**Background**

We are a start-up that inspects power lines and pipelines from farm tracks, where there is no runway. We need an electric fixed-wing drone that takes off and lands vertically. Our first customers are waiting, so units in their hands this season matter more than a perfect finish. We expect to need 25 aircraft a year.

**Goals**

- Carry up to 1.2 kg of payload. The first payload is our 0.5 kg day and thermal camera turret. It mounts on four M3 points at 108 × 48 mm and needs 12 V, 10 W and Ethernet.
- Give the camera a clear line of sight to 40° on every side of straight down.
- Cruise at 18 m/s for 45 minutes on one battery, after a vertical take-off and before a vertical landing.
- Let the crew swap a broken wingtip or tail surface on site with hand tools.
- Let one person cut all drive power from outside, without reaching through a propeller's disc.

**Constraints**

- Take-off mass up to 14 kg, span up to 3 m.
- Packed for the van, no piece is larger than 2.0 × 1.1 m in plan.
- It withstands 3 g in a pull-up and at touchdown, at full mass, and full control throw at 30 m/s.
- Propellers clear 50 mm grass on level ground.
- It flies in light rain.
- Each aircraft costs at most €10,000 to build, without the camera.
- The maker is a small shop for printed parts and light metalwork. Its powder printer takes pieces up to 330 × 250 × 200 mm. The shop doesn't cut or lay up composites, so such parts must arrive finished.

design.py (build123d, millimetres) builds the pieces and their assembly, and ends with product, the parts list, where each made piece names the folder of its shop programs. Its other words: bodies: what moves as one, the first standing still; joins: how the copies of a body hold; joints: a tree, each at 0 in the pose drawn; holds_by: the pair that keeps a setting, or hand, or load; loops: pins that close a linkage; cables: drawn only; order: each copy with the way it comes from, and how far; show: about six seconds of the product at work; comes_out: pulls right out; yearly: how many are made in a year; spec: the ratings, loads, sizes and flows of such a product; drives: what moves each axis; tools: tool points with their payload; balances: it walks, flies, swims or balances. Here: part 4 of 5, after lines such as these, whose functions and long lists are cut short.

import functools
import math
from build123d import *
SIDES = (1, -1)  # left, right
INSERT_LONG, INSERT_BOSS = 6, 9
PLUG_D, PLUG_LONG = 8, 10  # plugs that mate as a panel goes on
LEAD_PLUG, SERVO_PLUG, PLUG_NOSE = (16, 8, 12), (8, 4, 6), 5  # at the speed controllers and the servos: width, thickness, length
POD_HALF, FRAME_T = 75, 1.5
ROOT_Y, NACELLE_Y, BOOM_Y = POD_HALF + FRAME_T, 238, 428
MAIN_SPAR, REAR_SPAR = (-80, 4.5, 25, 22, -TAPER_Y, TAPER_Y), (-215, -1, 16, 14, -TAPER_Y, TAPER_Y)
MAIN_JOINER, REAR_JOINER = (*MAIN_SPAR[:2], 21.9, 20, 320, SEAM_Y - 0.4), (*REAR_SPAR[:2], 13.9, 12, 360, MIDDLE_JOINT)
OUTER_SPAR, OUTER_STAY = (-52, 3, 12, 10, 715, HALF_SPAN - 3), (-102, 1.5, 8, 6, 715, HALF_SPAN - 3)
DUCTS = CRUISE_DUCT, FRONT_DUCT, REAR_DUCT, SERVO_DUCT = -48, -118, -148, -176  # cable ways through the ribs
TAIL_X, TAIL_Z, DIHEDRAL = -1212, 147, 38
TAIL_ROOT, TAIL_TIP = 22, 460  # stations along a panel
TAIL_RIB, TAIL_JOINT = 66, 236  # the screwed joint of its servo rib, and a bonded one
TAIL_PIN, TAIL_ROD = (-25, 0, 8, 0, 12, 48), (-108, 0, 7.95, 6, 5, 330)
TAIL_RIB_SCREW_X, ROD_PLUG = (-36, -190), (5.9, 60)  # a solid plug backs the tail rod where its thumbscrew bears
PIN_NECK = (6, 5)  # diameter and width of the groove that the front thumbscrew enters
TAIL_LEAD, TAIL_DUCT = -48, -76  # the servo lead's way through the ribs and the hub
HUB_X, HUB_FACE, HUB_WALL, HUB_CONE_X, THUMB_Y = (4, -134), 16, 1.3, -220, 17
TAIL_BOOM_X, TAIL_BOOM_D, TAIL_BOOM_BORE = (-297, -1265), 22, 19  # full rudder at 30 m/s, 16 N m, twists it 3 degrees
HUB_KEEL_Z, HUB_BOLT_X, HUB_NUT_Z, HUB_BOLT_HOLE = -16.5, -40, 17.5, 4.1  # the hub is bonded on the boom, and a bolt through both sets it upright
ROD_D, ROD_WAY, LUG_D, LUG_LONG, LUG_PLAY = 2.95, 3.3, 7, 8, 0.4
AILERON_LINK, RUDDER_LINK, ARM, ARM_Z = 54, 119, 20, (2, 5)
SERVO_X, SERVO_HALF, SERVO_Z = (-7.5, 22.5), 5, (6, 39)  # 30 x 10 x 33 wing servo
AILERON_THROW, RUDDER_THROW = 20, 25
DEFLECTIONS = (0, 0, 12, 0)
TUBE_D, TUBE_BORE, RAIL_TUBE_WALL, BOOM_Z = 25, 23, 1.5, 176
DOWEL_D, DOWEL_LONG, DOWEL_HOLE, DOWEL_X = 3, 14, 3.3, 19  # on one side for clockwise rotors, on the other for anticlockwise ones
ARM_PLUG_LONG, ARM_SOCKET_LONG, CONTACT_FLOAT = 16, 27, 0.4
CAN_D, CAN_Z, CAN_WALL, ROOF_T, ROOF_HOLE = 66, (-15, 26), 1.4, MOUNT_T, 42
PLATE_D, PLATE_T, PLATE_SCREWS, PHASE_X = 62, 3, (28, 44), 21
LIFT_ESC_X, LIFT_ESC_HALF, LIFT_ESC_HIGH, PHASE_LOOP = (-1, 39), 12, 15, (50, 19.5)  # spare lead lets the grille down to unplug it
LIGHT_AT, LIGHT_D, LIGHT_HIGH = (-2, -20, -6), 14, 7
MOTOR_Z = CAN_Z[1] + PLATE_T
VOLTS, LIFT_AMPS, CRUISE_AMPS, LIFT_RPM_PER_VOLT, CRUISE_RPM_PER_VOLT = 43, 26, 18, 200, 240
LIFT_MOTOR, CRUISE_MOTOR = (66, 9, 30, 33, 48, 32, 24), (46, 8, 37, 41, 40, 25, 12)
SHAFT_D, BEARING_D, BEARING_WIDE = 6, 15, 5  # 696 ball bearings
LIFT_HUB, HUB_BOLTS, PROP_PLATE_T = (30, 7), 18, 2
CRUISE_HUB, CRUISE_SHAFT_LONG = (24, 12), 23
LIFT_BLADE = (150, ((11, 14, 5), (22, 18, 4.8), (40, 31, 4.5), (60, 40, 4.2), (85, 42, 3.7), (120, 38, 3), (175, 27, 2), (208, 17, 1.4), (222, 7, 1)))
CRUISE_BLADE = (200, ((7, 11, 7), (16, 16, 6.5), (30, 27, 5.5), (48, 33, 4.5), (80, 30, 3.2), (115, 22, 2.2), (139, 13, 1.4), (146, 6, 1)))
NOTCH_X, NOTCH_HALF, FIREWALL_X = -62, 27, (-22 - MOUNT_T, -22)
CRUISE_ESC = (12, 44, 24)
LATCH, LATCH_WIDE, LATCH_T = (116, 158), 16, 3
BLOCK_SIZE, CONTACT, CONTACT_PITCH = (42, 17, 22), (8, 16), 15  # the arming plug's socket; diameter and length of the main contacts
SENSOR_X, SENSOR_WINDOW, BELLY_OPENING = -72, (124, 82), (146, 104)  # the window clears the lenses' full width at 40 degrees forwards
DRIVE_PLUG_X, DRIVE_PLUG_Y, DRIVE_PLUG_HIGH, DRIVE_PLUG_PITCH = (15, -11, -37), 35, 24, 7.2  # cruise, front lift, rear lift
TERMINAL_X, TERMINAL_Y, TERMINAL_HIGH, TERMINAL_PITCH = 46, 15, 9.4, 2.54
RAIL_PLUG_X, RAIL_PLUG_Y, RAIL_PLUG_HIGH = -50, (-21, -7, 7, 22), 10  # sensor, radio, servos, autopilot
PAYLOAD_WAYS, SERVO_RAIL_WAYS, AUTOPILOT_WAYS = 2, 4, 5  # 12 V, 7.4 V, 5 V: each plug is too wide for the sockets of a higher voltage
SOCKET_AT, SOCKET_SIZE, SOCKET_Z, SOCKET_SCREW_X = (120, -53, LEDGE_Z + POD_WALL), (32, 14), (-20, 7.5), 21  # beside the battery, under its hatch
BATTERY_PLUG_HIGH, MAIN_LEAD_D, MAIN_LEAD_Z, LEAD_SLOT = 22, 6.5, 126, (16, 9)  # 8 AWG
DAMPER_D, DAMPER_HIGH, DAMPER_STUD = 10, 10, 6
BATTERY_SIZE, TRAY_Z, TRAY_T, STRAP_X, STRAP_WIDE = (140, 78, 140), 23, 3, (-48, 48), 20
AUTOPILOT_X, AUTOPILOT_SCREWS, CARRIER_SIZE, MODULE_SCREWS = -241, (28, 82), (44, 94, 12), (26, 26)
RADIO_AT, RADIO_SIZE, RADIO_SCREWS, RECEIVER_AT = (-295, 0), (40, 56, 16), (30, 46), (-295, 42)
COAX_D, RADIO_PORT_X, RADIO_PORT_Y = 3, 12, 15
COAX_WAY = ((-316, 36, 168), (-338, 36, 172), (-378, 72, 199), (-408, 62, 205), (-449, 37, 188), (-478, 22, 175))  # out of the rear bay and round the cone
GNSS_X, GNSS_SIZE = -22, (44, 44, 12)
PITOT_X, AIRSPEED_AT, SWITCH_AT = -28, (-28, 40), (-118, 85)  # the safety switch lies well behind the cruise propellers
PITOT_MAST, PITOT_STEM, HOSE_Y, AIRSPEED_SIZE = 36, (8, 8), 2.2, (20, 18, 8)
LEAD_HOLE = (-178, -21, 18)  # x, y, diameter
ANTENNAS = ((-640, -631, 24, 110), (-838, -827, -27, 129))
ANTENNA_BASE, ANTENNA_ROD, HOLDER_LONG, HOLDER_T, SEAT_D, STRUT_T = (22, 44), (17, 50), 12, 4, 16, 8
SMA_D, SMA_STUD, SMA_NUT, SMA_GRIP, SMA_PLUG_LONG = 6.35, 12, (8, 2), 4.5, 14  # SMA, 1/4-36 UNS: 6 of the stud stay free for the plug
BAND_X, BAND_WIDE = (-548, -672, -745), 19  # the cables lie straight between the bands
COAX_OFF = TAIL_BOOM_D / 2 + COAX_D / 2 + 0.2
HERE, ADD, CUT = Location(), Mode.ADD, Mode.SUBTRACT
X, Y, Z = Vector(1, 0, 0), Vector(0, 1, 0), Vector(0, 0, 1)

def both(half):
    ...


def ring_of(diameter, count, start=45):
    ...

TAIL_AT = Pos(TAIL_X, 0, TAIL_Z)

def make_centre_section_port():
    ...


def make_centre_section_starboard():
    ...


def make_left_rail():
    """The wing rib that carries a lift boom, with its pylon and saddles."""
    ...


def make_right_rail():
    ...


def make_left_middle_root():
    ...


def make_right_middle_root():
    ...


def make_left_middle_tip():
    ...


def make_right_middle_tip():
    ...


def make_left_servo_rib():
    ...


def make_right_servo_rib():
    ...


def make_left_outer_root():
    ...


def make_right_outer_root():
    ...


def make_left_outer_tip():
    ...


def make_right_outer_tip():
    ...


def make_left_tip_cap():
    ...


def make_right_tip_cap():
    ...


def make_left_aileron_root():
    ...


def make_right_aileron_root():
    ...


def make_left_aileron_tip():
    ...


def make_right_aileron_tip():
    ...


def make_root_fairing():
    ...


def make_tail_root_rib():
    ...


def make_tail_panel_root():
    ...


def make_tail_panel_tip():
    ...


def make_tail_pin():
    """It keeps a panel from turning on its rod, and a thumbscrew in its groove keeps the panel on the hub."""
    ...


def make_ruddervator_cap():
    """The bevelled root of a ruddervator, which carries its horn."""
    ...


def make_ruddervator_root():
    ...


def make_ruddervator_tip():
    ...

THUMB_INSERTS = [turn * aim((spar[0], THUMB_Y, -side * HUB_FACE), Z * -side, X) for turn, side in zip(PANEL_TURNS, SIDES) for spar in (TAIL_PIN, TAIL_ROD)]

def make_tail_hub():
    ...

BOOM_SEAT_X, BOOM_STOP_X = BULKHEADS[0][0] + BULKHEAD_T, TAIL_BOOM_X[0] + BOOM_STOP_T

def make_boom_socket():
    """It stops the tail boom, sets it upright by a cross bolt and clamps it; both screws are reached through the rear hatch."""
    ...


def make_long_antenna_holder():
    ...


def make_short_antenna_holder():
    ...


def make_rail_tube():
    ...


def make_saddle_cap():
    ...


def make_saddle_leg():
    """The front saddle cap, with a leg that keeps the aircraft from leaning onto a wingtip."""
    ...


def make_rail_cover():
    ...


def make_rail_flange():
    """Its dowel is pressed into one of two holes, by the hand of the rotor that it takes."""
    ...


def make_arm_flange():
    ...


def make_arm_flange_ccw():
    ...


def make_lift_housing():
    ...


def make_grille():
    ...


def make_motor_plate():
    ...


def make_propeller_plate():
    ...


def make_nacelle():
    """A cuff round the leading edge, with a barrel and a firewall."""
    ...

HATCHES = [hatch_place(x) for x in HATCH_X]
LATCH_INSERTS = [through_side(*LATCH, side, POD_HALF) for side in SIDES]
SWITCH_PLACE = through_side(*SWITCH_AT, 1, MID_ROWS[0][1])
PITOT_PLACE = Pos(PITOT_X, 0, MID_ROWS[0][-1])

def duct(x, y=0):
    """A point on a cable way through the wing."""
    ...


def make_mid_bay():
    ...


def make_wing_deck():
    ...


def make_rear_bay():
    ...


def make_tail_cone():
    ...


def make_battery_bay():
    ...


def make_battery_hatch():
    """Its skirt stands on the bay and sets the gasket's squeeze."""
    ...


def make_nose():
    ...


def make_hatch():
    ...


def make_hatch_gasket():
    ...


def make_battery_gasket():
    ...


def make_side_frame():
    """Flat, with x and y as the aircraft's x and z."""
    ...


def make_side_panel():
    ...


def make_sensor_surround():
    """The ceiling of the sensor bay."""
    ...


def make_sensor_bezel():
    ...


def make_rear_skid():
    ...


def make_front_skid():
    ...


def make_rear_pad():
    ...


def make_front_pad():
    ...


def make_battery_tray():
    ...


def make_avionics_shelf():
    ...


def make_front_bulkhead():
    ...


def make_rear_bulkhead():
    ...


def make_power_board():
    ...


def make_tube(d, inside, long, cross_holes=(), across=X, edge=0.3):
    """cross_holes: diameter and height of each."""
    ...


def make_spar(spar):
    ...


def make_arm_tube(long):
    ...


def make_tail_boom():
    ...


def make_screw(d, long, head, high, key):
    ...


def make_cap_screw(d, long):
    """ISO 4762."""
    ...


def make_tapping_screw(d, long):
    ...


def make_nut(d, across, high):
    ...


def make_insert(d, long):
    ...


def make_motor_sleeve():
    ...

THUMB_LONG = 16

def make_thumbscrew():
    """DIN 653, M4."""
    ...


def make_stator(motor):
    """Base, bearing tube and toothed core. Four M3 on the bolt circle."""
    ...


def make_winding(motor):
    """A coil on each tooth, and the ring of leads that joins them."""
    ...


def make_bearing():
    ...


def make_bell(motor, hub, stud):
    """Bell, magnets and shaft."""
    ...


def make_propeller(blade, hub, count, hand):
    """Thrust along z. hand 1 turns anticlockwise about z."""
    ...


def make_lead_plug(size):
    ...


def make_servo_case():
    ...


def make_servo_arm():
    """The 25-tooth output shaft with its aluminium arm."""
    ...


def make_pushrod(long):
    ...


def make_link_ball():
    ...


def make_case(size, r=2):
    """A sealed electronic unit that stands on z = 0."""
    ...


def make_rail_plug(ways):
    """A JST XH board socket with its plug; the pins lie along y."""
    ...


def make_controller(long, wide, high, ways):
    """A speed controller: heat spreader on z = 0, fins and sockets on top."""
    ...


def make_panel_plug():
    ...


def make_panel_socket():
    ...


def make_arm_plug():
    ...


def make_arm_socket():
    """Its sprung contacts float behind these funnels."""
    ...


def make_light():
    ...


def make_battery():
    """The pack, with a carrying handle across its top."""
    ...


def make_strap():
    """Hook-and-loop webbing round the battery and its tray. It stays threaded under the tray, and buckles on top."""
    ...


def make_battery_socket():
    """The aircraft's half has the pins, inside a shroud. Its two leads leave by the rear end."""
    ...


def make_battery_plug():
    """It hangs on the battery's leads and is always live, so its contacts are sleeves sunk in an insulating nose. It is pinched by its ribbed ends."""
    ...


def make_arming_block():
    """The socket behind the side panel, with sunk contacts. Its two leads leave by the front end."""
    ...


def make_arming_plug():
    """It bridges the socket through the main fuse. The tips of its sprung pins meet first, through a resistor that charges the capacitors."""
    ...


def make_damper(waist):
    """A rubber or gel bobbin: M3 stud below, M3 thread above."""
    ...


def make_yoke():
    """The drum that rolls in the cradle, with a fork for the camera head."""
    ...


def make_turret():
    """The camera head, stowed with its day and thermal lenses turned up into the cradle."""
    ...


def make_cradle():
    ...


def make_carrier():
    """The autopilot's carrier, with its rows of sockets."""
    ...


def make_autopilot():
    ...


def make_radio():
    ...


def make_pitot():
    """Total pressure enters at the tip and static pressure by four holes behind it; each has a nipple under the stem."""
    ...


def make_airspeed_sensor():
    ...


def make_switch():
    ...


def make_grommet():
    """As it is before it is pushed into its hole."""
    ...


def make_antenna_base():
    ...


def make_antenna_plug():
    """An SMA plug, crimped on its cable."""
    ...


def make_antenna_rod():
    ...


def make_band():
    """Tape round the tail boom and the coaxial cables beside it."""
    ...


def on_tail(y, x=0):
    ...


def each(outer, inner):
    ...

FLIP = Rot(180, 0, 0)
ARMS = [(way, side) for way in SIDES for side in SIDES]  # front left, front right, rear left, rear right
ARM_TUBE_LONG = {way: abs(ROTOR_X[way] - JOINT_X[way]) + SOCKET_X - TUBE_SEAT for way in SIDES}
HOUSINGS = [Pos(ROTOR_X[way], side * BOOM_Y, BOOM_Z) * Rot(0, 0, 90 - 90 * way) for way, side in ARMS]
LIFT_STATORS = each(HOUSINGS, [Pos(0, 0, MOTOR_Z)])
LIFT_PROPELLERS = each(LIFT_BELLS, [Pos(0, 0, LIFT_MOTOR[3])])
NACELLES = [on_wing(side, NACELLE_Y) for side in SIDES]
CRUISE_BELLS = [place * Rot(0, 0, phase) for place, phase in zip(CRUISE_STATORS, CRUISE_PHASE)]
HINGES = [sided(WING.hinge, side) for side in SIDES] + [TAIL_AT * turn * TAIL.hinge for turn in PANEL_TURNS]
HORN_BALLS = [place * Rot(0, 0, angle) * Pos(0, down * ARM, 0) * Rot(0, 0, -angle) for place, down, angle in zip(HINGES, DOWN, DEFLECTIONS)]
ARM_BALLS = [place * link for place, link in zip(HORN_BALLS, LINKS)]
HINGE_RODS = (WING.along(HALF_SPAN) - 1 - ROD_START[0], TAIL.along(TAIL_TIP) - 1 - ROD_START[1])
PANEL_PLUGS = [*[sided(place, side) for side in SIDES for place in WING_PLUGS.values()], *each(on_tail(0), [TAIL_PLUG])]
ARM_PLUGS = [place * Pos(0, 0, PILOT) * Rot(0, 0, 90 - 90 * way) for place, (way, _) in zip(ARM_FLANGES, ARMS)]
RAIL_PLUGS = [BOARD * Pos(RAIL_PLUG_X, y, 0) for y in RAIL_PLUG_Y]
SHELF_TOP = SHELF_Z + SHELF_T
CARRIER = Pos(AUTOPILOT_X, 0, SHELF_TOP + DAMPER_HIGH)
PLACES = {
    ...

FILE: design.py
    "Motor screw": each(LIFT_STATORS, each(ring_of(LIFT_MOTOR[5], 4), [Pos(0, 0, -PLATE_T) * FLIP])),
    "Hub screw": each(LIFT_PROPELLERS, each(ring_of(HUB_BOLTS, 2, 0), [Pos(0, 0, LIFT_HUB[1] + PROP_PLATE_T)])),
    "Propeller washer": each(CRUISE_BELLS, [Pos(0, 0, CRUISE_MOTOR[3] + CRUISE_HUB[1])]),
    "Propeller nut": each(CRUISE_BELLS, [Pos(0, 0, CRUISE_MOTOR[3] + CRUISE_HUB[1] + 1.6)]),
    "Link screw": each(HORN_BALLS, [Pos(0, 0, -ARM_Z[0]) * FLIP]),
    "Arm screw": each(ARM_BALLS, [Pos(0, 0, -ARM_Z[0]) * FLIP]),
    "Horn nut": each(HORN_BALLS, [Pos(0, 0, ARM_Z[1])]),
    "Thumbscrew": [*[TAIL_AT * place * Pos(0, 0, THUMB_LONG - HUB_FACE + d / 2) for place, d in zip(THUMB_INSERTS, (PIN_NECK[0], TAIL_ROD[2]) * 2)],
                   *each(LATCH_INSERTS, [Pos(0, 0, FRAME_T + 0.2 + LATCH_T)])],
    "Thumb insert": [*each([TAIL_AT], THUMB_INSERTS), *LATCH_INSERTS],
    "Antenna nut": [Pos(x, y, z + HOLDER_T) for _, x, y, z in ANTENNAS],
}


def placed(name, piece):
    return [place * piece for place in PLACES[name]]


# ---------------------------------------------------------------- order of assembly


def copies(name, *numbers):
    """Names of a piece's copies, counted from 0; all of them if none is given."""
    return [f"{name}-{k + 1}" for k in numbers or range(len(PLACES[name]))]


def share(name, k, parts):
    """The numbers of the k-th of so many equal shares of a piece's copies."""
    count = len(PLACES[name]) // parts
    return range(k * count, (k + 1) * count)


def axis_of(place):
    return Plane(place).z_dir


def put(names, way=Z, travel=60):
    return {"put": [names] if isinstance(names, str) else names, "from": [round(v, 5) for v in way], "travel": travel}


def fit(name, *numbers, way=1, travel=22):
    """Copies that go in along their own axes, one after the other."""
    return [put(f"{name}-{k + 1}", axis_of(PLACES[name][k]) * way, travel) for k in numbers or range(len(PLACES[name]))]


def first(names):
    return {"put": [names] if isinstance(names, str) else names}


def group(name, steps, way, travel):
    """Built on the bench, then put in as one."""
    return [{"group": name, "steps": steps}, put("@" + name, way, travel)]


def motor(kind, k):
    return [*copies(f"{kind} stator", k), *copies(f"{kind} winding", k), *copies(f"{kind} bearing", 2 * k, 2 * k + 1), *copies(f"{kind} bell", k)]


def collar_steps(k):
    return [*fit("Collar nut", k, travel=30), *fit("Collar screw", k, travel=36)]


def servo_steps(k):
    return [put([*copies("Servo case", k), *copies("Servo arm", k)], axis_of(HINGES[k]), 30), *fit("Servo screw", 2 * k, 2 * k + 1), *fit("Servo plug", k)]


def link_copies(k):
    """A pushrod, the ball on its horn and the ball on its servo's arm."""
    kind = ("Aileron", "Ruddervator")[k // 2]
    return [*copies(f"{kind} pushrod", k % 2), *copies(f"{kind} link ball", k % 2, k % 2 + 2)]


def link_steps(k):
    return [put(link_copies(k), axis_of(HINGES[k]) * -1, 10), *fit("Horn nut", k, travel=6), *fit("Link screw", k, travel=12), *fit("Arm screw", k, travel=12)]


def pod_steps():
    board = [first("Power board-1"), *[put(copies(name), Z, 30) for name in ("Drive plug", "Battery terminal", "Payload plug", "Rail plug", "Autopilot plug")]]
    pilot = [first("Autopilot carrier-1"), put("Autopilot-1"), *fit("Module screw")]
    shelf = [first("Avionics shelf-1"), *fit("Gel damper"), *fit("Damper nut"), *group("autopilot", pilot, Z, 30),
             *fit("Damper screw", 4, 5, 6, 7), put(["Radio-1", "Receiver-1"]), *fit("Radio screw")]
    socket = [first("Boom socket-1"), *fit("Boom insert"), *fit("Boom clamp insert"), put("Front bulkhead-1", -X, 20)]
    rear = [first("Rear bay-1"), *fit("Hatch insert", *share("Hatch insert", 1, 2)), *fit("Coax grommet", way=-1, travel=14),
            put("Rear bulkhead-1", X, 220), *group("boom socket", socket, X, 160), *group("avionics", shelf, X, 150)]
    panel = [first("Side panel-1"), *fit("Arming block", way=-1), *fit("Block screw")]
    battery = [first("Battery bay-1"), *fit("Thumb insert", 4, 5), put("Battery tray-1", Z, 200), *fit("Battery socket", travel=70), *fit("Socket screw", travel=60)]
    return [
        first("Mid bay-1"), *fit("Damper insert", travel=110),
        *group("power", board, Z, 140), *fit("Board screw", travel=130),
        put("Airspeed sensor-1"), *fit("Safety switch"), *fit("Switch nut", travel=18),
        put("Wing deck-1"), *fit("Hatch insert", *share("Hatch insert", 0, 2)), *fit("Pitot tube"),
        *fit("Damper", travel=110), put(["Sensor cradle-1", "Sensor yoke-1", "Sensor turret-1"], -Z, 110), *fit("Damper screw", 0, 1, 2, 3, travel=100),
        *group("surround", [first("Sensor surround-1"), put("Sensor bezel-1"), *fit("Bezel screw")], -Z, 60), *fit("Surround screw", travel=45),
        *group("rear bay", rear, -X, 30), put("Tail cone-1", -X, 30),
        *group("battery bay", battery, X, 30),
        put("Nose-1", X, 30), *fit("Nose screw"),
        put(["Rear skid-1", "Front skid-1"], -Z, 30), put(["Rear pad-1", "Front pad-1"], -Z, 30),
        put("Side frame-1", Y, 20), put("Side frame-2", -Y, 20), *fit("Frame screw"),
        *group("side panel", panel, -Y, 30), *fit("Panel screw"),
        put(["Main spar-1", "Rear spar-1"], Y, 600),
    ]


def centre_steps(k, hand):
    out, sections = Y * SIDES[k], ("Centre section starboard", "Centre section port")[:: SIDES[k]]
    rail = [first(f"{hand} rail-1"), *fit("Saddle insert", *share("Saddle insert", k, 2)), *fit("Lock insert", 2 * k), put(copies("Rail tube", k), -Z, 40),
            put([*copies("Saddle cap", k), *copies("Saddle leg", k)], -Z, 30), *fit("Saddle screw", *share("Saddle screw", k, 2)),
            put(copies("Rail cover", k), -Z, 20), *fit("Cover screw", *share("Cover screw", k, 2)),
            *fit("Rail flange", k, k + 2, way=-1, travel=55), *fit("Flange dowel", k, k + 2), *fit("Arm socket", k, k + 2, travel=32),
            *fit("Key screw", k, k + 2), *fit("Pinch screw", k, k + 2), *fit("Panel socket", 2 * k)]
    nacelle = [first(copies("Nacelle", k)), *fit("Motor sleeve", *range(16 + 4 * k, 20 + 4 * k), travel=70), put(motor("Cruise", k), X, 40),
               *fit("Firewall screw", *share("Firewall screw", k, 2), travel=70)]
    return [*[put(copies(name, k), out, 420) for name in sections], *group(f"{hand.lower()} rail", rail, out, 100), put(copies("Root fairing", k), X, 40),
            *fit("Cruise controller", k, travel=80), *fit("Phase plug", k + 4, travel=7),
            *group(f"{hand.lower()} nacelle", nacelle, X, 100), *fit("Nacelle screw", *share("Nacelle screw", k, 2))]


def arm_tube(k):
    return f"{('Front', 'Rear')[k // 2]} arm tube-{k % 2 + 1}"


def arm_flange_copy(k):
    return ("Arm flange-1", "Arm flange CCW-1", "Arm flange CCW-2", "Arm flange-2")[k]


def arm_steps(k):
    way, four = X * ARMS[k][0], range(4 * k, 4 * k + 4)
    head = [first(copies("Motor plate", k)), put(motor("Lift", k)), *fit("Motor screw", *four)]
    controller = [first(copies("Grille", k)), put(copies("Lift controller", k)), *fit("Phase plug", k), *fit("Controller plug", k)]
    arm = [first(copies("Lift housing", k)), *fit("Motor sleeve", *four, travel=55), *group(f"lift motor {k + 1}", head, Z, 20), *fit("Plate screw", *four, travel=55),
           *([put(copies("Navigation light", k), -Z, 30)] if k < 2 else []),
           *group(f"lift controller {k + 1}", controller, -Z, 40), *fit("Grille screw", *four),
           put(arm_tube(k), -way, 50), *fit("Housing screw", 2 * k, 2 * k + 1), *collar_steps(k),
           put(arm_flange_copy(k), -way, 60), *fit("Arm plug", k, way=-1, travel=35), *fit("Key screw", k + 4), *fit("Pinch screw", k + 4)]
    return [*group(f"lift arm {k + 1}", arm, way, 20), *fit("Flange bolt", *four, travel=16)]


def wing_steps(k, hand):
    out, hinge = Y * SIDES[k], Plane(HINGES[k])
    middle = [first(f"{hand} middle root-1"), put(f"{hand} middle tip-1", out, 20), *fit("Panel plug", 2 * k, way=-1), *fit("Panel socket", 2 * k + 1)]
    rib = [first(f"{hand} servo rib-1"), *fit("Lock insert", 2 * k + 1), *fit("Panel plug", 2 * k + 1, way=-1), *servo_steps(k)]
    aileron = [first(f"{hand} aileron root-1"), put(f"{hand} aileron tip-1", out, 20)]
    cap = [first(f"{hand} tip cap-1"), *fit("Cap insert", 2 * k, 2 * k + 1), *fit("Rod insert", k)]
    outer = [first(f"{hand} outer root-1"), put([*copies("Outer spar", k), *copies("Outer stay", k)], out, 400), put(f"{hand} outer tip-1", out, 240),
             *group(f"{hand.lower()} servo rib", rib, -out, 220), *fit("Rib screw", 2 * k, 2 * k + 1, travel=32),
             *group(f"{hand.lower()} aileron", aileron, -hinge.x_dir, 40),
             *group(f"{hand.lower()} tip cap", cap, out, 30), *fit("Cap set screw", 2 * k, 2 * k + 1), *fit("Aileron hinge rod", k, travel=460),
             *fit("Rod set screw", k), *link_steps(k)]
    # the joiners lie waxed in the spars while the middle panel is bonded to them
    return [put([*copies("Main joiner", k), *copies("Rear joiner", k)], out, 160),
            *group(f"{hand.lower()} middle panel", middle, out, 400), *fit("Lock screw", 2 * k, travel=30),
            *group(f"{hand.lower()} outer panel", outer, out, 170), *fit("Lock screw", 2 * k + 1, travel=30)]


def tail_steps():
    steps = [put("Tail boom-1", -X, 180), *fit("Boom bolt", travel=100), *fit("Boom clamp screw", travel=100)]
    for k, name in enumerate(("Long antenna holder", "Short antenna holder")):
        antenna = [first(name + "-1"), put([*copies("Antenna base", k), *copies("Antenna rod", k)], -Z, 20), *fit("Antenna nut", k, travel=12)]
        steps += [*group(f"antenna {k + 1}", antenna, -X, 680), *collar_steps(5 + k), *fit("Antenna plug", k, travel=12)]
    hub = [first("Tail hub-1"), *fit("Thumb insert", 0, 1, 2, 3), *fit("Panel socket", 4, 5)]
    steps += [{"put": copies("Cable band"), "in_place": "wound"}, *group("tail hub", hub, -X, 90), *fit("Tail nut"), *fit("Tail bolt", travel=45), *collar_steps(4)]
    for k, hand in enumerate(("left", "right")):
        out = Plane(on_tail(0)[k]).y_dir
        flap_steps = [first(copies("Ruddervator root", k)), put(copies("Ruddervator cap", k), -out, 20), put(copies("Ruddervator tip", k), out, 20), *fit("Rod insert", k + 2)]
        rib = [first(copies("Tail root rib", k)), *fit("Panel plug", k + 4, way=-1), *servo_steps(k + 2), put(copies("Tail pin", k), -out, 40)]
        panel = [first(copies("Tail rod", k)), put(copies("Rod plug", k), -out, 70), put(copies("Tail panel root", k), out, 290), put(copies("Tail panel tip", k), out, 120),
                 *group(f"{hand} tail rib", rib, -out, 110), *fit("Rib screw", 2 * k + 4, 2 * k + 5, travel=55),
                 *group(f"{hand} ruddervator", flap_steps, -Plane(HINGES[k + 2]).x_dir, 40), *fit("Ruddervator hinge rod", k, travel=420),
                 *fit("Rod set screw", k + 2), *link_steps(k + 2)]
        steps += [*group(f"{hand} tail panel", panel, out, 60), *fit("Thumbscrew", 2 * k, 2 * k + 1)]
    return steps


def closing_steps():
    return [
        put("Battery-1", Z, 200), {"put": copies("Battery strap"), "in_place": "tied"}, *fit("Battery plug", travel=50),
        put("Battery gasket-1"), put("Battery hatch-1"), *fit("Thumbscrew", 4, 5),
        *fit("Hatch gasket"), *fit("Hatch", 0), *group("rear hatch", [first("Hatch-2"), *fit("Satellite receiver")], axis_of(HATCHES[1]), 40), *fit("Hatch screw"),
        *fit("Lift propeller CW"), *fit("Lift propeller CCW"), *fit("Propeller plate"), *fit("Hub screw"),
        *fit("Cruise propeller CW", travel=35), *fit("Cruise propeller CCW", travel=35), *fit("Propeller washer"), *fit("Propeller nut"),
        *fit("Arming plug"),
    ]


def all_joins():
    one = lambda name, k=0: f"{name}-{k + 1}"
    joins = []

    def join(kind, host, *others):
        joins.extend([other, host, kind] for other in others)

    # The plugs on leads are a push fit in their sockets
    join("glue", "Mid bay-1", "Wing deck-1", "Rear bay-1", "Battery bay-1", "Airspeed sensor-1")
    join("glue", "Wing deck-1", "Rear bay-1", "Battery bay-1", "Main spar-1", "Pitot tube-1")
    join("glue", "Rear bay-1", "Tail cone-1", "Rear spar-1", "Front bulkhead-1", "Rear bulkhead-1", "Avionics shelf-1", "Rear skid-1")
    join("glue", "Battery bay-1", "Battery tray-1", "Front skid-1", "Battery gasket-1")
    join("glue", "Front bulkhead-1", "Boom socket-1")
    join("glue", "Tail boom-1", "Tail hub-1")
    join("glue", "Avionics shelf-1", "Receiver-1")
    join("glue", "Rear skid-1", "Rear pad-1")
    join("glue", "Front skid-1", "Front pad-1")
    join("glue", "Hatch-2", "Satellite receiver-1")
    join("solder", "Power board-1", *copies("Drive plug"), *copies("Battery terminal"), *copies("Payload plug"), "Rail plug-1", "Autopilot plug-1")
    join("press", "Mid bay-1", *copies("Damper insert"))
    join("press", "Wing deck-1", *copies("Hatch insert", *share("Hatch insert", 0, 2)))
    join("press", "Rear bay-1", *copies("Hatch insert", *share("Hatch insert", 1, 2)), *copies("Coax grommet"))
    join("press", "Battery bay-1", *copies("Thumb insert", 4, 5))
    join("press", "Tail hub-1", *copies("Thumb insert", 0, 1, 2, 3))
    join("press", "Boom socket-1", "Boom insert-1", "Boom clamp insert-1")
    join("press", "Battery socket-1", "Battery plug-1")
    join("clamp", "Tail boom-1", "Boom socket-1", "Tail hub-1", "Long antenna holder-1", "Short antenna holder-1")
    join("tie", "Tail boom-1", *copies("Cable band"))
    for host in ("Battery-1", "Battery tray-1"):
        join("tie", host, *copies("Battery strap"))
    for k, hand in enumerate(("Left", "Right")):
        part = lambda name: f"{hand} {name}-1"
        join("glue", ("Wing deck-1", "Rear bay-1")[k], one("Hatch gasket", k))
        sections = [one("Centre section starboard", k), one("Centre section port", k)][:: SIDES[k]]
        for spar in ("Main spar-1", "Rear spar-1"):
            join("glue", spar, *sections, part("rail"))
        join("glue", sections[0], sections[1], one("Root fairing", k), one("Cruise controller", k))
        join("glue", sections[1], part("rail"))
        join("press", part("rail"), *copies("Saddle insert", *share("Saddle insert", k, 2)), one("Lock insert", 2 * k))
        join("clamp", one("Rail tube", k), one("Saddle cap", k), one("Saddle leg", k), *copies("Rail flange", k, k + 2))
        join("glue", part("middle root"), one("Main joiner", k), one("Rear joiner", k), part("middle tip"))
        join("glue", part("middle tip"), one("Main joiner", k))
        for section in ("outer root", "outer tip", "tip cap"):
            join("glue", part(section), one("Outer spar", k), one("Outer stay", k))
        join("glue", part("outer tip"), part("outer root"), part("tip cap"))
        join("press", part("servo rib"), one("Lock insert", 2 * k + 1))
        join("press", part("tip cap"), *copies("Cap insert", 2 * k, 2 * k + 1), one("Rod insert", k))
        join("press", one("Ruddervator cap", k), one("Rod insert", k + 2))
        join("glue", part("aileron root"), part("aileron tip"))
        join("glue", one("Tail root rib", k), one("Tail pin", k))
        join("glue", one("Tail rod", k), one("Rod plug", k), one("Tail panel root", k))
        join("glue", one("Tail panel tip", k), one("Tail rod", k), one("Tail panel root", k))
        join("glue", one("Ruddervator root", k), one("Ruddervator cap", k), one("Ruddervator tip", k))
        join("glue", one("Lift housing", k), one("Navigation light", k))
        join("press", one("Nacelle", k), *copies("Motor sleeve", *range(16 + 4 * k, 20 + 4 * k)))
        join("press", one("Cruise controller", k), one("Phase plug", k + 4))
        for n, inner, outer in ((2 * k, part("rail"), part("middle root")), (2 * k + 1, part("middle tip"), part("servo rib")),
                                (k + 4, "Tail hub-1", one("Tail root rib", k))):
            join("glue", inner, one("Panel socket", n))
            join("glue", outer, one("Panel plug", n))
    for k in range(4):
        join("clamp", arm_tube(k), arm_flange_copy(k), one("Lift housing", k))
        join("press", one("Rail flange", k), one("Flange dowel", k))
        join("press", one("Lift housing", k), *copies("Motor sleeve", *range(4 * k, 4 * k + 4)))
        join("press", one("Lift controller", k), one("Phase plug", k), one("Controller plug", k))
        join("press", one("Servo case", k), one("Servo plug", k))
        join("glue", one("Grille", k), one("Lift controller", k))
    return joins


# ---------------------------------------------------------------- cables

RED, BLACK, GREY, TAN = "#a32620 plastic", "black rubber", "#8a8d90 plastic", "#c4c1b8 plastic"
POWER_SHIFT, SIGNAL_SHIFT = Vector(2, 2, 2), Vector(3, -3, 0)
SIGNAL_D, SERVO_LEAD_D = 1.5, 3  # a twisted pair; three cores of 22 AWG in a sheath


def cable(d, finish, *points, bend=3.5):
    """A cable from corner to corner, each corner bent to a radius of so many diameters."""
    points = [Vector(p) for p in points]
    ways = [(b - a).normalized() for a, b in zip(points, points[1:])]
    through = [(points[0], ways[0])]
    for p, a, b in zip(points[1:], ways, ways[1:]):
        reach = max(bend * d * math.tan(math.radians(a.get_angle(b)) / 2), 2)
        through += [(p - a * reach, a), (p + b * reach, b)]
    through.append((points[-1], ways[-1]))
    return {"d": d, "finish": finish, "through": [["airframe", [round(v, 1) for v in p], [round(v, 3) for v in way]] for p, way in through]}


def shifted(points, shift):
    """The same way beside itself; the ends stay on their terminals."""
    points = [Vector(p) for p in points]
    along = lambda a, b: (b - a).normalized() * shift.dot((b - a).normalized())
    return [points[0] + shift - along(*points[:2]), *[p + shift for p in points[1:-1]], points[-1] + shift - along(*points[-2:])]


def point_on(place, *at):
    return (place * Pos(*at)).position


def drive_cables(k):
    side, leads = SIDES[k], []
    socket = lambda n: Vector(AUTOPILOT_X + 16 - 8 * n, side * 28, CARRIER.position.Z + CARRIER_SIZE[2] - 4)
    power_pair = lambda way: [cable(3, RED, *shifted(way, POWER_SHIFT)), cable(3, BLACK, *shifted(way, -POWER_SHIFT))]
    to_servo = lambda n: [point_on(PLACES["Servo plug"][n], 0, 0, z) for z in (19, SERVO_PLUG[2])]
    plugs = [point_on(PLACES["Drive plug"][3 * k + n], 0, 0, DRIVE_PLUG_HIGH) for n in range(3)]
    y, x = side * DRIVE_PLUG_Y, CRUISE_DUCT - 3
    ways = [[plugs[0], (plugs[0].X, y, 174), (x, y, 174), duct(x, y), duct(x, side * (NACELLE_Y - 2 * NOTCH_HALF)),
             duct(x - 3, side * (NACELLE_Y - CRUISE_ESC[1] / 2))]]
    for n, x, arm in ((1, FRONT_DUCT, k), (2, REAR_DUCT, k + 2)):
        ways.append([plugs[n], duct(x, y), duct(x, side * BOOM_Y), (x, side * BOOM_Y, BOOM_Z), point_on(ARM_PLUGS[arm], 0, 0, -ARM_SOCKET_LONG)])
        slack = [point_on(HOUSINGS[arm], x, 0, 5.5 * (-1) ** (i + 1)) for i, x in enumerate(range(-180, -30, 18))]
        in_arm = [point_on(ARM_PLUGS[arm], 0, 0, ARM_PLUG_LONG), *slack, *[point_on(PLACES["Controller plug"][arm], 0, 0, LEAD_PLUG[2] + z) for z in (16, 0)]]
        leads += [*power_pair(in_arm), cable(SIGNAL_D, GREY, *shifted(in_arm, SIGNAL_SHIFT))]
    for n, way in enumerate(ways):
        rest, start, level = shifted(way, SIGNAL_SHIFT)[3 if n == 0 else 1 :], socket(n), 165 + 5 * n
        leads += [*power_pair(way), cable(SIGNAL_D, GREY, start, (start.X, start.Y, level), (rest[0].X, start.Y, level), (rest[0].X, start.Y, rest[0].Z), *rest[1:])]
    (inner, middle, tail), start, x = [[point_on(PANEL_PLUGS[n], 0, 0, z) for z in both(PLUG_LONG)] for n in (2 * k, 2 * k + 1, k + 4)], socket(3), SERVO_DUCT
    leads += [cable(SERVO_LEAD_D, BLACK, start, (start.X, start.Y, 184), (x, start.Y, 184), duct(x, start.Y), inner[0]), cable(SERVO_LEAD_D, BLACK, inner[1], middle[0]),
              cable(SERVO_LEAD_D, BLACK, middle[1], point_on(HINGES[k], 28, 0, 30), point_on(HINGES[k], 28, 0, SERVO_Z[1] + 19), *to_servo(k))]
    start, panel = socket(4), on_tail(0)[k]
    in_tail = [point_on(panel, x, y, 0) for x, y in ((TAIL_DUCT, TAIL_ROOT + 17), (TAIL_LEAD - 2, TAIL_ROOT + 30), (TAIL_LEAD - 2, TAIL_RIB + 44))]
    leads += [cable(SERVO_LEAD_D, BLACK, start, (start.X, start.Y, TAIL_Z), (BOOM_STOP_X + 6, side * 4.5, TAIL_Z), (TAIL_X + HUB_BOLT_X - 8, side * 4.5, TAIL_Z),
                    (TAIL_X + TAIL_DUCT + 3, side * 1.6, TAIL_Z + 1), tail[0]),
              cable(SERVO_LEAD_D, BLACK, tail[1], *in_tail, *to_servo(k + 2))]
    for y in (-4, 0, 4):
        # the cruise motor's leads lie in a loop inside the wing, long enough to draw the nacelle off and unplug them
        start = point_on(PLACES["Phase plug"][k + 4], side * y, 0, LEAD_PLUG[2]) - NACELLES[k].position
        loop = [(start.X, 34), (start.X - 8, 64), (start.X + 12, 64), (start.X + 4.5, 34), (start.X + 4.5, 23)]
        way = [start, *[(x, side * out, start.Z) for x, out in loop], (FIREWALL_X[0] - 13, side * y, -16), (FIREWALL_X[1], side * y, -16)]
        leads.append(cable(2.2, BLACK, *[point_on(NACELLES[k], *at) for at in way], bend=3.1))
        for arm in (k, k + 2):
            plug = point_on(PLACES["Phase plug"][arm], y, 0, LEAD_PLUG[2])
            way = ((PHASE_X, MOTOR_Z), (PHASE_X, PHASE_LOOP[1]), PHASE_LOOP, (PHASE_LOOP[0], plug.Z - BOOM_Z))
            leads.append(cable(2.5, BLACK, *[point_on(HOUSINGS[arm], x, y, z) for x, z in way], plug, bend=3.05))
    to_light = ((0.5, -10.5, CAN_Z[0] + LIFT_ESC_HIGH), (0.5, -10.5, 11), (3, LIGHT_AT[1], 11), (3, *LIGHT_AT[1:]))
    leads.append(cable(1.2, GREY, *[point_on(HOUSINGS[k], *at) for at in to_light]))
    return leads

def pod_cables():
    socket_x, socket_y, plug_top = SOCKET_AT[0] - SOCKET_SIZE[0] / 2, SOCKET_AT[1], point_on(PLACES["Battery plug"][0], 0, 0, BATTERY_PLUG_HIGH).Z
    arch, pack_top = 3.5 * MAIN_LEAD_D + 0.3, TRAY_Z + TRAY_T + BATTERY_SIZE[2]
    to_pack = ((socket_y, plug_top), (socket_y, plug_top + arch), (socket_y + 2 * arch, plug_top + arch), (socket_y + 2 * arch, pack_top))
    red_y, black_y = (socket_y + y for y in both(MAIN_LEAD_D / 2 + 0.1))
    minus, plus = (point_on(place, 0, 0, TERMINAL_HIGH + MAIN_LEAD_D / 2 - 1) for place in PLACES["Battery terminal"])
    sensor, radio, servos, pilot = (point_on(place, 0, 0, RAIL_PLUG_HIGH) for place in RAIL_PLUGS)
    front, rear, row = AUTOPILOT_X + CARRIER_SIZE[0] / 2 - 1, AUTOPILOT_X - CARRIER_SIZE[0] / 2 + 1, CARRIER.position.Z + 7
    block_in, block_out = (point_on(PLACES["Arming block"][0], BLOCK_SIZE[0] / 2, y, -14) for y in (4, -4))
    cradle_x, air, switch = SENSOR_X - 47, point_on(PLACES["Airspeed sensor"][0], 0, 0, AIRSPEED_SIZE[2]), point_on(SWITCH_PLACE, 0, 0, -18)
    gnss, stud = point_on(PLACES["Satellite receiver"][0], 0, 0, GNSS_SIZE[2]), [point_on(place, 0, 0, SMA_PLUG_LONG) for place in PLACES["Antenna plug"]]
    port_x, port_z = RADIO_AT[0] + RADIO_PORT_X, SHELF_TOP + RADIO_SIZE[2] + 10
    coax = lambda side: [(port_x, side * RADIO_PORT_Y, port_z), (port_x, side * RADIO_PORT_Y, port_z + 30), *[(x, side * y, z) for x, y, z in COAX_WAY],
                         (BAND_X[0] + 24, side * COAX_OFF, TAIL_Z), (BAND_X[0] - 16, side * COAX_OFF, TAIL_Z)]
    return [
        *[cable(MAIN_LEAD_D, colour, *[(SOCKET_AT[0] + x, y, z) for y, z in to_pack]) for colour, x in zip((RED, BLACK), both(CONTACT_PITCH / 2))],
        cable(MAIN_LEAD_D, BLACK, (socket_x, black_y, MAIN_LEAD_Z), (40, black_y, MAIN_LEAD_Z), (-20, minus.Y, minus.Z), minus),
        cable(MAIN_LEAD_D, RED, (socket_x, red_y, MAIN_LEAD_Z), (30, red_y, MAIN_LEAD_Z), (-35, block_in.Y, block_in.Z), block_in),
        cable(MAIN_LEAD_D, RED, block_out, (plus.X, block_out.Y, block_out.Z), plus),
        *[cable(2.5, BLACK, plug, (plug.X, plug.Y, 150), (-205, plug.Y, 150), (-205, plug.Y, row), (front, plug.Y, row)) for plug in (servos, pilot)],
        cable(2.5, BLACK, radio, (radio.X, radio.Y, 158), (-280, 0, 158), (-280, 0, SHELF_TOP + RADIO_SIZE[2])),
        cable(2.5, BLACK, sensor, (sensor.X, sensor.Y, 150), (LEAD_HOLE[0], sensor.Y, 150), (LEAD_HOLE[0], sensor.Y, 78), (cradle_x, sensor.Y, 78)),
        cable(2, GREY, (front, -17, row), (LEAD_HOLE[0] - 3, -17, row), (LEAD_HOLE[0] - 3, -17, 68), (cradle_x, -17, 68)),
        cable(3, GREY, (cradle_x, 16, 58), (AUTOPILOT_X - 10, 8, 58), (AUTOPILOT_X - 10, 8, SHELF_TOP + 5), (RADIO_AT[0] + RADIO_SIZE[0] / 2, 8, SHELF_TOP + 5)),
        cable(1.5, GREY, air + Y * 6, (air.X, air.Y + 6, 140), (-185, air.Y + 6, 140), (-205, 29, row), (front, 29, row)),
        *[cable(4, "clear", point_on(PITOT_PLACE, 0, y, -PITOT_STEM[1] - 6), (PITOT_X, y, 212), (air.X, air.Y - 2 + y, 160), air + Vector(0, y - 2, 5)) for y in both(HOSE_Y)],
        cable(1.5, GREY, switch, (switch.X, 48, switch.Z), (switch.X, 50, 134), (-185, 50, 134), (-205, 33, row), (front, 33, row)),
        cable(2, GREY, gnss, (gnss.X + 3, 0, 195), (rear - 11, 8, 170), (rear - 11, 8, row), (rear, 8, row)),
        cable(1.5, GREY, (RADIO_AT[0] + RADIO_SIZE[0] / 2, -15, row - 3), (rear, -15, row - 2)),
        cable(1.5, GREY, (RECEIVER_AT[0] + 15, 38, SHELF_TOP + 5), (rear - 13, 37, SHELF_TOP + 6), (rear - 6, 33, row), (rear, 33, row)),
        cable(COAX_D, TAN, *coax(1), stud[0] + Vector(26, 0, 12), stud[0] + Z * 11, stud[0]),
        cable(COAX_D, TAN, *coax(-1), (ANTENNAS[0][0] + 18, -COAX_OFF - 4, TAIL_Z), (ANTENNAS[0][0] - 10, -COAX_OFF - 4, TAIL_Z), (BAND_X[1] + 12, -COAX_OFF, TAIL_Z),
              (BAND_X[2] - 16, -COAX_OFF, TAIL_Z), stud[1] + Vector(28, 0, 11), stud[1] + Z * 11, stud[1]),
    ]


# ---------------------------------------------------------------- the list of pieces

WING_GREY, POD_GREY, DARK, PALE = "#6b6f73 paint", "#65696d paint", "#3d4044 plastic", "#e6e6e2 paint"
GUNMETAL, BLACK_METAL, CARBON = "#5a5e63 metal", "#2e3033 metal", "#34373b plastic"
ROTORS = ("front left rotor", "front right rotor", "rear left rotor", "rear right rotor")
PROPELLERS = ("left propeller", "right propeller")
SURFACES = ("left aileron", "right aileron", "left ruddervator", "right ruddervator")
THROWS = (AILERON_THROW, AILERON_THROW, RUDDER_THROW, RUDDER_THROW)
LIFT_NAME = f"outrunner motor 6010, {LIFT_RPM_PER_VOLT} rpm/V, 44 V 1150 W"
CRUISE_NAME = f"outrunner motor 3720, {CRUISE_RPM_PER_VOLT} rpm/V, 44 V 800 W"
SERVO_NAME = "digital wing servo 30 x 10 x 33, metal gears, 7.4 V 1.0 N m, with its arm"
LINK_NAME = "pushrod M2 x {} with two ball links"
XH_NAME = "JST XH {}-way board socket with its plug"
SENSOR_NAME = "day and thermal camera turret 12 V 10 W, roll and tilt gimbal motors, Ethernet video"
ANTENNA_NAME = "dipole antenna 2.4 GHz 50 ohm, SMA bulkhead"
ARM_TUBE_PLIES = " with an outer ply of glass, cross-drilled, cut edges sealed"  # the glass and the anodised bore keep the carbon off the aluminium
TAIL_BOOM_PLIES = " from high-modulus plies, 40% at 45 degrees, cross-drilled"  # E 135 GPa, G 25 GPa: the tail bends at 10 Hz and twists at 16 Hz


def made(material, finish, *names, **more):
    return {name: {"folder": name.lower().replace(" ", "_"), "material": material, "finish": finish, **more} for name in names}


def bought(what, finish, material, grams, *threads):
    return {"bought": what, "finish": finish, "material": material, "grams": grams, **({"threads": list(threads)} if threads else {})}


def standard(what, *names):
    return {name: {"bought": what} for name in names}


def thread(d, place, z, male=False):
    pitch = {2: 0.4, 3: 0.5, 4: 0.7, 6: 1, SMA_D: 25.4 / 36, 12: 0.75}[d]
    return {"male": male, "d": d, "pitch": pitch, "from": list(point_on(place, 0, 0, z[0])), "to": list(point_on(place, 0, 0, z[1]))}


DAMPER_THREADS = (thread(3, HERE, (0, -DAMPER_STUD), male=True), thread(3, HERE, (DAMPER_HIGH, DAMPER_HIGH - 5)))


def carbon(d, inside, long, more=""):
    """The shop works no carbon: tubes and rods come cut, and drilled where they need it, from their maker."""
    name = f"carbon fibre tube {d} x {inside} x {round(long)}, roll-wrapped{more}" if inside else f"carbon fibre rod {d} x {round(long)}"
    return bought(name, CARBON, "carbon fibre", round(math.pi / 4 * (d * d - inside * inside) * long * 0.00155, 1))


def handed(*names):
    return [f"{hand} {name}" for hand in ("Left", "Right") for name in names]


def spin(name, place):
    return {"name": name, "type": "hinge", "on": "airframe", "moves": name, "at": list(place.position), "axis": list(axis_of(place))}


def direct_drive(joint, kind, k, rpm_per_volt, amps, rpm):
    peak = 60 / (2 * math.pi * rpm_per_volt) * amps
    return {"joint": joint, "by": [*copies(f"{kind} stator", k), *copies(f"{kind} bell", k)], "rated": round(0.65 * peak, 2), "peak": round(peak, 2), "speed": 6 * rpm}


def throws(*shares):
    return {f"{name} servo": throw * part - drawn for name, throw, part, drawn in zip(SURFACES, THROWS, shares, DEFLECTIONS)}


def flap_copies(k):
    if k < 2:
        return [f"{name}-1" for name in handed("aileron root", "aileron tip")[2 * k : 2 * k + 2]]
    return [f"Ruddervator {name}-{k - 1}" for name in ("cap", "root", "tip", "hinge rod")] + copies("Rod insert", k) + copies("Rod set screw", k)


if __name__ == "__main__":
    tapper = make_tapping_screw(2.9, 9.5)
    insert = make_insert(3, INSERT_LONG)
    bearing = make_bearing()
    assembly = Compound(children=[
        *placed("Mid bay", make_mid_bay()),  # Mid bay
        *placed("Wing deck", make_wing_deck()),  # Wing deck
        *placed("Rear bay", make_rear_bay()),  # Rear bay
        *placed("Tail cone", make_tail_cone()),  # Tail cone
        *placed("Battery bay", make_battery_bay()),  # Battery bay
        *placed("Nose", make_nose()),  # Nose
        *placed("Battery hatch", make_battery_hatch()),  # Battery hatch
        *placed("Battery gasket", make_battery_gasket()),  # Battery gasket
        *placed("Hatch", make_hatch()),  # Hatch
        *placed("Hatch gasket", make_hatch_gasket()),  # Hatch gasket
        *placed("Side frame", make_side_frame()),  # Side frame
        *placed("Side panel", make_side_panel()),  # Side panel
        *placed("Sensor surround", make_sensor_surround()),  # Sensor surround
        *placed("Sensor bezel", make_sensor_bezel()),  # Sensor bezel
        *placed("Rear skid", make_rear_skid()),  # Rear skid
        *placed("Front skid", make_front_skid()),  # Front skid
        *placed("Rear pad", make_rear_pad()),  # Rear pad
        *placed("Front pad", make_front_pad()),  # Front pad
        *placed("Battery tray", make_battery_tray()),  # Battery tray
        *placed("Avionics shelf", make_avionics_shelf()),  # Avionics shelf
        *placed("Front bulkhead", make_front_bulkhead()),  # Front bulkhead
        *placed("Rear bulkhead", make_rear_bulkhead()),  # Rear bulkhead
        *placed("Power board", make_power_board()),  # Power board
        *placed("Centre section port", make_centre_section_port()),  # Centre section port
        *placed("Centre section starboard", make_centre_section_starboard()),  # Centre section starboard
        *placed("Root fairing", make_root_fairing()),  # Root fairing
        *placed("Nacelle", make_nacelle()),  # Nacelle
        *placed("Left rail", make_left_rail()),  # Left rail
        *placed("Left middle root", make_left_middle_root()),  # Left middle root
        *placed("Left middle tip", make_left_middle_tip()),  # Left middle tip
        *placed("Left servo rib", make_left_servo_rib()),  # Left servo rib
        *placed("Left outer root", make_left_outer_root()),  # Left outer root
        *placed("Left outer tip", make_left_outer_tip()),  # Left outer tip
        *placed("Left tip cap", make_left_tip_cap()),  # Left tip cap
        *placed("Left aileron root", make_left_aileron_root()),  # Left aileron root
        *placed("Left aileron tip", make_left_aileron_tip()),  # Left aileron tip
        *placed("Right rail", make_right_rail()),  # Right rail
        *placed("Right middle root", make_right_middle_root()),  # Right middle root
        *placed("Right middle tip", make_right_middle_tip()),  # Right middle tip
        *placed("Right servo rib", make_right_servo_rib()),  # Right servo rib
        *placed("Right outer root", make_right_outer_root()),  # Right outer root
        *placed("Right outer tip", make_right_outer_tip()),  # Right outer tip
        *placed("Right tip cap", make_right_tip_cap()),  # Right tip cap
        *placed("Right aileron root", make_right_aileron_root()),  # Right aileron root
        *placed("Right aileron tip", make_right_aileron_tip()),  # Right aileron tip
        *placed("Rail tube", make_rail_tube()),  # Rail tube
        *placed("Saddle cap", make_saddle_cap()),  # Saddle cap
        *placed("Saddle leg", make_saddle_leg()),  # Saddle leg
        *placed("Rail cover", make_rail_cover()),  # Rail cover
        *placed("Rail flange", make_rail_flange()),  # Rail flange
        *placed("Arm flange", make_arm_flange()),  # Arm flange
        *placed("Arm flange CCW", make_arm_flange_ccw()),  # Arm flange CCW
        *placed("Lift housing", make_lift_housing()),  # Lift housing
        *placed("Grille", make_grille()),  # Grille
        *placed("Motor plate", make_motor_plate()),  # Motor plate
        *placed("Propeller plate", make_propeller_plate()),  # Propeller plate
        *placed("Tail hub", make_tail_hub()),  # Tail hub
        *placed("Boom socket", make_boom_socket()),  # Boom socket
        *placed("Tail root rib", make_tail_root_rib()),  # Tail root rib
        *placed("Tail panel root", make_tail_panel_root()),  # Tail panel root
        *placed("Tail panel tip", make_tail_panel_tip()),  # Tail panel tip
        *placed("Ruddervator cap", make_ruddervator_cap()),  # Ruddervator cap
        *placed("Ruddervator root", make_ruddervator_root()),  # Ruddervator root
        *placed("Ruddervator tip", make_ruddervator_tip()),  # Ruddervator tip
        *placed("Long antenna holder", make_long_antenna_holder()),  # Long antenna holder
        *placed("Short antenna holder", make_short_antenna_holder()),  # Short antenna holder
        *placed("Main spar", make_spar(MAIN_SPAR)),  # Main spar
        *placed("Rear spar", make_spar(REAR_SPAR)),  # Rear spar
        *placed("Main joiner", make_spar(MAIN_JOINER)),  # Main joiner
        *placed("Rear joiner", make_spar(REAR_JOINER)),  # Rear joiner
        *placed("Outer spar", make_spar(OUTER_SPAR)),  # Outer spar
        *placed("Outer stay", make_spar(OUTER_STAY)),  # Outer stay
        *placed("Tail pin", make_tail_pin()),  # Tail pin
        *placed("Tail rod", make_spar(TAIL_ROD)),  # Tail rod
        *placed("Rod plug", make_tube(ROD_PLUG[0], 0, ROD_PLUG[1])),  # Rod plug
        *placed("Front arm tube", make_arm_tube(ARM_TUBE_LONG[1])),  # Front arm tube
        *placed("Rear arm tube", make_arm_tube(ARM_TUBE_LONG[-1])),  # Rear arm tube
        *placed("Tail boom", make_tail_boom()),  # Tail boom
        *placed("Aileron hinge rod", make_tube(ROD_D, 0, HINGE_RODS[0])),  # Aileron hinge rod
        *placed("Ruddervator hinge rod", make_tube(ROD_D, 0, HINGE_RODS[1])),  # Ruddervator hinge rod
        *placed("Lift stator", make_stator(LIFT_MOTOR)),  # Lift stator
        *placed("Lift winding", make_winding(LIFT_MOTOR)),  # Lift winding
        *placed("Lift bearing", bearing),  # Lift bearing
        *placed("Lift bell", make_bell(LIFT_MOTOR, 26, 8)),  # Lift bell
        *placed("Lift propeller CW", make_propeller(LIFT_BLADE, LIFT_HUB, 2, -1)),  # Lift propeller CW
        *placed("Lift propeller CCW", make_propeller(LIFT_BLADE, LIFT_HUB, 2, 1)),  # Lift propeller CCW
        *placed("Lift controller", make_controller(LIFT_ESC_X[1] - LIFT_ESC_X[0], 2 * LIFT_ESC_HALF, LIFT_ESC_HIGH, SIDES)),  # Lift controller
        *placed("Navigation light", make_light()),  # Navigation light
        *placed("Cruise stator", make_stator(CRUISE_MOTOR)),  # Cruise stator
        *placed("Cruise winding", make_winding(CRUISE_MOTOR)),  # Cruise winding
        *placed("Cruise bearing", bearing),  # Cruise bearing
        *placed("Cruise bell", make_bell(CRUISE_MOTOR, 20, CRUISE_SHAFT_LONG)),  # Cruise bell
        *placed("Cruise propeller CCW", make_propeller(CRUISE_BLADE, CRUISE_HUB, 3, 1)),  # Cruise propeller CCW
        *placed("Cruise propeller CW", make_propeller(CRUISE_BLADE, CRUISE_HUB, 3, -1)),  # Cruise propeller CW
        *placed("Cruise controller", make_controller(*CRUISE_ESC[1:], CRUISE_ESC[0], [1])),  # Cruise controller
        *placed("Servo case", make_servo_case()),  # Servo case
        *placed("Servo arm", make_servo_arm()),  # Servo arm
        *placed("Aileron pushrod", make_pushrod(AILERON_LINK)),  # Aileron pushrod
        *placed("Aileron link ball", make_link_ball()),  # Aileron link ball
        *placed("Ruddervator pushrod", make_pushrod(RUDDER_LINK)),  # Ruddervator pushrod
        *placed("Ruddervator link ball", make_link_ball()),  # Ruddervator link ball
        *placed("Battery", make_battery()),  # Battery
        *placed("Battery strap", make_strap()),  # Battery strap
        *placed("Battery socket", make_battery_socket()),  # Battery socket
        *placed("Battery plug", make_battery_plug()),  # Battery plug
        *placed("Arming block", make_arming_block()),  # Arming block
        *placed("Arming plug", make_arming_plug()),  # Arming plug
        *placed("Phase plug", make_lead_plug(LEAD_PLUG)),  # Phase plug
        *placed("Controller plug", make_lead_plug(LEAD_PLUG)),  # Controller plug
        *placed("Servo plug", make_lead_plug(SERVO_PLUG)),  # Servo plug
        *placed("Drive plug", make_case((15.8, 8.2, DRIVE_PLUG_HIGH))),  # Drive plug
        *placed("Battery terminal", make_case((10, 10, TERMINAL_HIGH), 1)),  # Battery terminal
        *placed("Payload plug", make_rail_plug(PAYLOAD_WAYS)),  # Payload plug
        *placed("Rail plug", make_rail_plug(SERVO_RAIL_WAYS)),  # Rail plug
        *placed("Autopilot plug", make_rail_plug(AUTOPILOT_WAYS)),  # Autopilot plug
        *placed("Panel socket", make_panel_socket()),  # Panel socket
        *placed("Panel plug", make_panel_plug()),  # Panel plug
        *placed("Arm socket", make_arm_socket()),  # Arm socket
        *placed("Arm plug", make_arm_plug()),  # Arm plug
        *placed("Damper", make_damper(8)),  # Damper
        *placed("Gel damper", make_damper(6)),  # Gel damper
        *placed("Sensor cradle", make_cradle()),  # Sensor cradle
        *placed("Sensor yoke", make_yoke()),  # Sensor yoke
        *placed("Sensor turret", make_turret()),  # Sensor turret
        *placed("Autopilot carrier", make_carrier()),  # Autopilot carrier
        *placed("Autopilot", make_autopilot()),  # Autopilot
        *placed("Radio", make_radio()),  # Radio
        *placed("Receiver", make_case((30, 18, 8))),  # Receiver
        *placed("Satellite receiver", make_case(GNSS_SIZE, 8)),  # Satellite receiver
        *placed("Airspeed sensor", make_airspeed_sensor()),  # Airspeed sensor
        *placed("Pitot tube", make_pitot()),  # Pitot tube
        *placed("Safety switch", make_switch()),  # Safety switch
        *placed("Switch nut", make_nut(12, 14, 2)),  # Switch nut
        *placed("Coax grommet", make_grommet()),  # Coax grommet
        *placed("Antenna base", make_antenna_base()),  # Antenna base
        *placed("Antenna rod", make_antenna_rod()),  # Antenna rod
        *placed("Antenna plug", make_antenna_plug()),  # Antenna plug
        *placed("Cable band", make_band()),  # Cable band
        *placed("Frame screw", tapper),  # Frame screw
        *placed("Panel screw", tapper),  # Panel screw
        *placed("Nose screw", make_tapping_screw(2.9, 13)),  # Nose screw
        *placed("Surround screw", tapper),  # Surround screw
        *placed("Bezel screw", make_tapping_screw(2.2, 6.5)),  # Bezel screw
        *placed("Board screw", tapper),  # Board screw
        *placed("Socket screw", tapper),  # Socket screw
        *placed("Cover screw", tapper),  # Cover screw
        *placed("Nacelle screw", tapper),  # Nacelle screw
        *placed("Grille screw", tapper),  # Grille screw
        *placed("Servo screw", make_tapping_screw(2.2, 6.5)),  # Servo screw
        *placed("Rib screw", tapper),  # Rib screw
        *placed("Housing screw", tapper),  # Housing screw
        *placed("Hatch screw", make_screw(3, 10, 5.7, 1.65, 2)),  # Hatch screw
        *placed("Hatch insert", insert),  # Hatch insert
        *placed("Damper insert", insert),  # Damper insert
        *placed("Damper screw", make_cap_screw(3, 6)),  # Damper screw
        *placed("Module screw", make_cap_screw(2, 16)),  # Module screw
        *placed("Damper nut", make_nut(3, 5.5, 2.4)),  # Damper nut
        *placed("Block screw", make_screw(3, 6, 5.7, 1.65, 2)),  # Block screw
        *placed("Radio screw", make_cap_screw(3, 6)),  # Radio screw
        *placed("Saddle screw", make_cap_screw(3, 10)),  # Saddle screw
        *placed("Saddle insert", insert),  # Saddle insert
        *placed("Lock screw", make_cap_screw(3, 12)),  # Lock screw
        *placed("Lock insert", insert),  # Lock insert
        *placed("Cap insert", make_insert(3, 4)),  # Cap insert
        *placed("Cap set screw", make_screw(3, 8, 0, 0, 1.5)),  # Cap set screw
        *placed("Rod insert", make_insert(3, 4)),  # Rod insert
        *placed("Rod set screw", make_screw(3, 4, 0, 0, 1.5)),  # Rod set screw
        *placed("Pinch screw", make_cap_screw(4, 12)),  # Pinch screw
        *placed("Key screw", tapper),  # Key screw
        *placed("Flange dowel", make_tube(DOWEL_D, 0, DOWEL_LONG)),  # Flange dowel
        *placed("Flange bolt", make_cap_screw(4, 12)),  # Flange bolt
        *placed("Collar screw", make_cap_screw(3, 16)),  # Collar screw
        *placed("Collar nut", make_nut(3, 5.5, 4)),  # Collar nut
        *placed("Tail bolt", make_screw(4, 40, 7.6, 2.2, 2.5)),  # Tail bolt
        *placed("Tail nut", make_nut(4, 7, 5)),  # Tail nut
        *placed("Boom bolt", make_screw(4, 35, 7.6, 2.2, 2.5)),  # Boom bolt
        *placed("Boom insert", make_insert(4, INSERT_LONG)),  # Boom insert
        *placed("Boom clamp screw", make_cap_screw(3, 14)),  # Boom clamp screw
        *placed("Boom clamp insert", insert),  # Boom clamp insert
        *placed("Motor sleeve", make_motor_sleeve()),  # Motor sleeve
        *placed("Plate screw", make_cap_screw(3, 8)),  # Plate screw
        *placed("Firewall screw", make_cap_screw(3, 10)),  # Firewall screw
        *placed("Motor screw", make_cap_screw(3, 8)),  # Motor screw
        *placed("Hub screw", make_cap_screw(3, 14)),  # Hub screw
        *placed("Propeller washer", make_tube(12, 6.4, 1.6)),  # Propeller washer
        *placed("Propeller nut", make_nut(6, 10, 7)),  # Propeller nut
        *placed("Link screw", make_cap_screw(2, 10)),  # Link screw
        *placed("Arm screw", make_cap_screw(2, 8)),  # Arm screw
        *placed("Horn nut", make_nut(2, 4, 1.6)),  # Horn nut
        *placed("Thumbscrew", make_thumbscrew()),  # Thumbscrew
        *placed("Thumb insert", make_insert(4, 6)),  # Thumb insert
        *placed("Antenna nut", make_nut(SMA_D, *SMA_NUT)),  # Antenna nut
    ])

product = {
    "name": "Twin-tractor VTOL quadplane",
    "yearly": 25,
    "pieces": {
        **made("PA12", POD_GREY, "Mid bay", "Wing deck", "Rear bay", "Tail cone", "Battery bay", "Nose", "Battery hatch", "Hatch", "Root fairing"),
        **made("PA12", WING_GREY, "Centre section port", "Centre section starboard", *handed("middle root", "middle tip", "outer root", "outer tip"),
               "Tail root rib", "Tail panel root", "Tail panel tip", "Ruddervator root", "Ruddervator tip"),
        **made("PA12", DARK, *handed("rail", "servo rib", "tip cap", "aileron root", "aileron tip"), "Nacelle", "Saddle cap", "Saddle leg", "Lift housing", "Tail hub", "Boom socket",
               "Long antenna holder", "Short antenna holder", "Rear skid", "Front skid", "Sensor bezel"),
        **made("PA12", PALE, "Ruddervator cap"),
        **made("aluminium 6061-T6", PALE, "Sensor surround"),
        **made("aluminium 6061-T6", GUNMETAL, "Side frame", "Rail tube", "Grille", "Arm flange", "Arm flange CCW", "Rail flange", "Tail pin"),
        **made("aluminium 6061-T6", BLACK_METAL, "Side panel", "Rail cover", "Motor plate", "Propeller plate", "Avionics shelf"),
        **made("plywood", "plywood", "Battery tray", "Front bulkhead", "Rear bulkhead"),
        **made("foam", "black foam", "Hatch gasket", "Battery gasket"),
        **made("rubber EPDM", "#4c4f52 rubber", "Rear pad", "Front pad"),
        **made("FR4", "green", "Power board"),
        **{name: carbon(spar[2], spar[3], spar[5] - spar[4], more) for name, spar, more in (
            ("Main spar", MAIN_SPAR, ""), ("Rear spar", REAR_SPAR, ""), ("Main joiner", MAIN_JOINER, ", ground"), ("Rear joiner", REAR_JOINER, ", ground"),
            ("Outer spar", OUTER_SPAR, ", cross-drilled"), ("Outer stay", OUTER_STAY, ", cross-drilled"), ("Tail rod", TAIL_ROD, ", ground"))},
        "Rod plug": carbon(ROD_PLUG[0], 0, ROD_PLUG[1]),
        "Front arm tube": carbon(TUBE_D, TUBE_BORE, ARM_TUBE_LONG[1], ARM_TUBE_PLIES),
        "Rear arm tube": carbon(TUBE_D, TUBE_BORE, ARM_TUBE_LONG[-1], ARM_TUBE_PLIES),
        "Tail boom": carbon(TAIL_BOOM_D, TAIL_BOOM_BORE, TAIL_BOOM_X[0] - TAIL_BOOM_X[1], TAIL_BOOM_PLIES),
        "Aileron hinge rod": carbon(ROD_D, 0, HINGE_RODS[0]),
        "Ruddervator hinge rod": carbon(ROD_D, 0, HINGE_RODS[1]),
        "Lift stator": bought(LIFT_NAME, BLACK_METAL, "steel", 95, *[thread(3, place, (0, 6.5)) for place in ring_of(LIFT_MOTOR[5], 4)]),
        "Lift winding": bought(LIFT_NAME, "copper", "copper", 45),
        "Lift bearing": bought(LIFT_NAME, "steel", "steel", 4),
        "Lift bell": bought(LIFT_NAME, BLACK_METAL, "steel", 90, *[thread(3, place, (LIFT_MOTOR[3], LIFT_MOTOR[3] - 6)) for place in ring_of(HUB_BOLTS, 2, 0)]),
        "Cruise stator": bought(CRUISE_NAME, BLACK_METAL, "steel", 85, *[thread(3, place, (0, 6.5)) for place in ring_of(CRUISE_MOTOR[5], 4)]),
        "Cruise winding": bought(CRUISE_NAME, "copper", "copper", 40),
        "Cruise bearing": bought(CRUISE_NAME, "steel", "steel", 4),
        "Cruise bell": bought(CRUISE_NAME, BLACK_METAL, "steel", 80, thread(SHAFT_D, Pos(0, 0, CRUISE_MOTOR[3]), (CRUISE_SHAFT_LONG, 8), male=True)),
        "Lift propeller CW": bought("carbon propeller 17.5 x 6 inch, clockwise", CARBON, "carbon fibre", 32),
        "Lift propeller CCW": bought("carbon propeller 17.5 x 6 inch, anticlockwise", CARBON, "carbon fibre", 32),
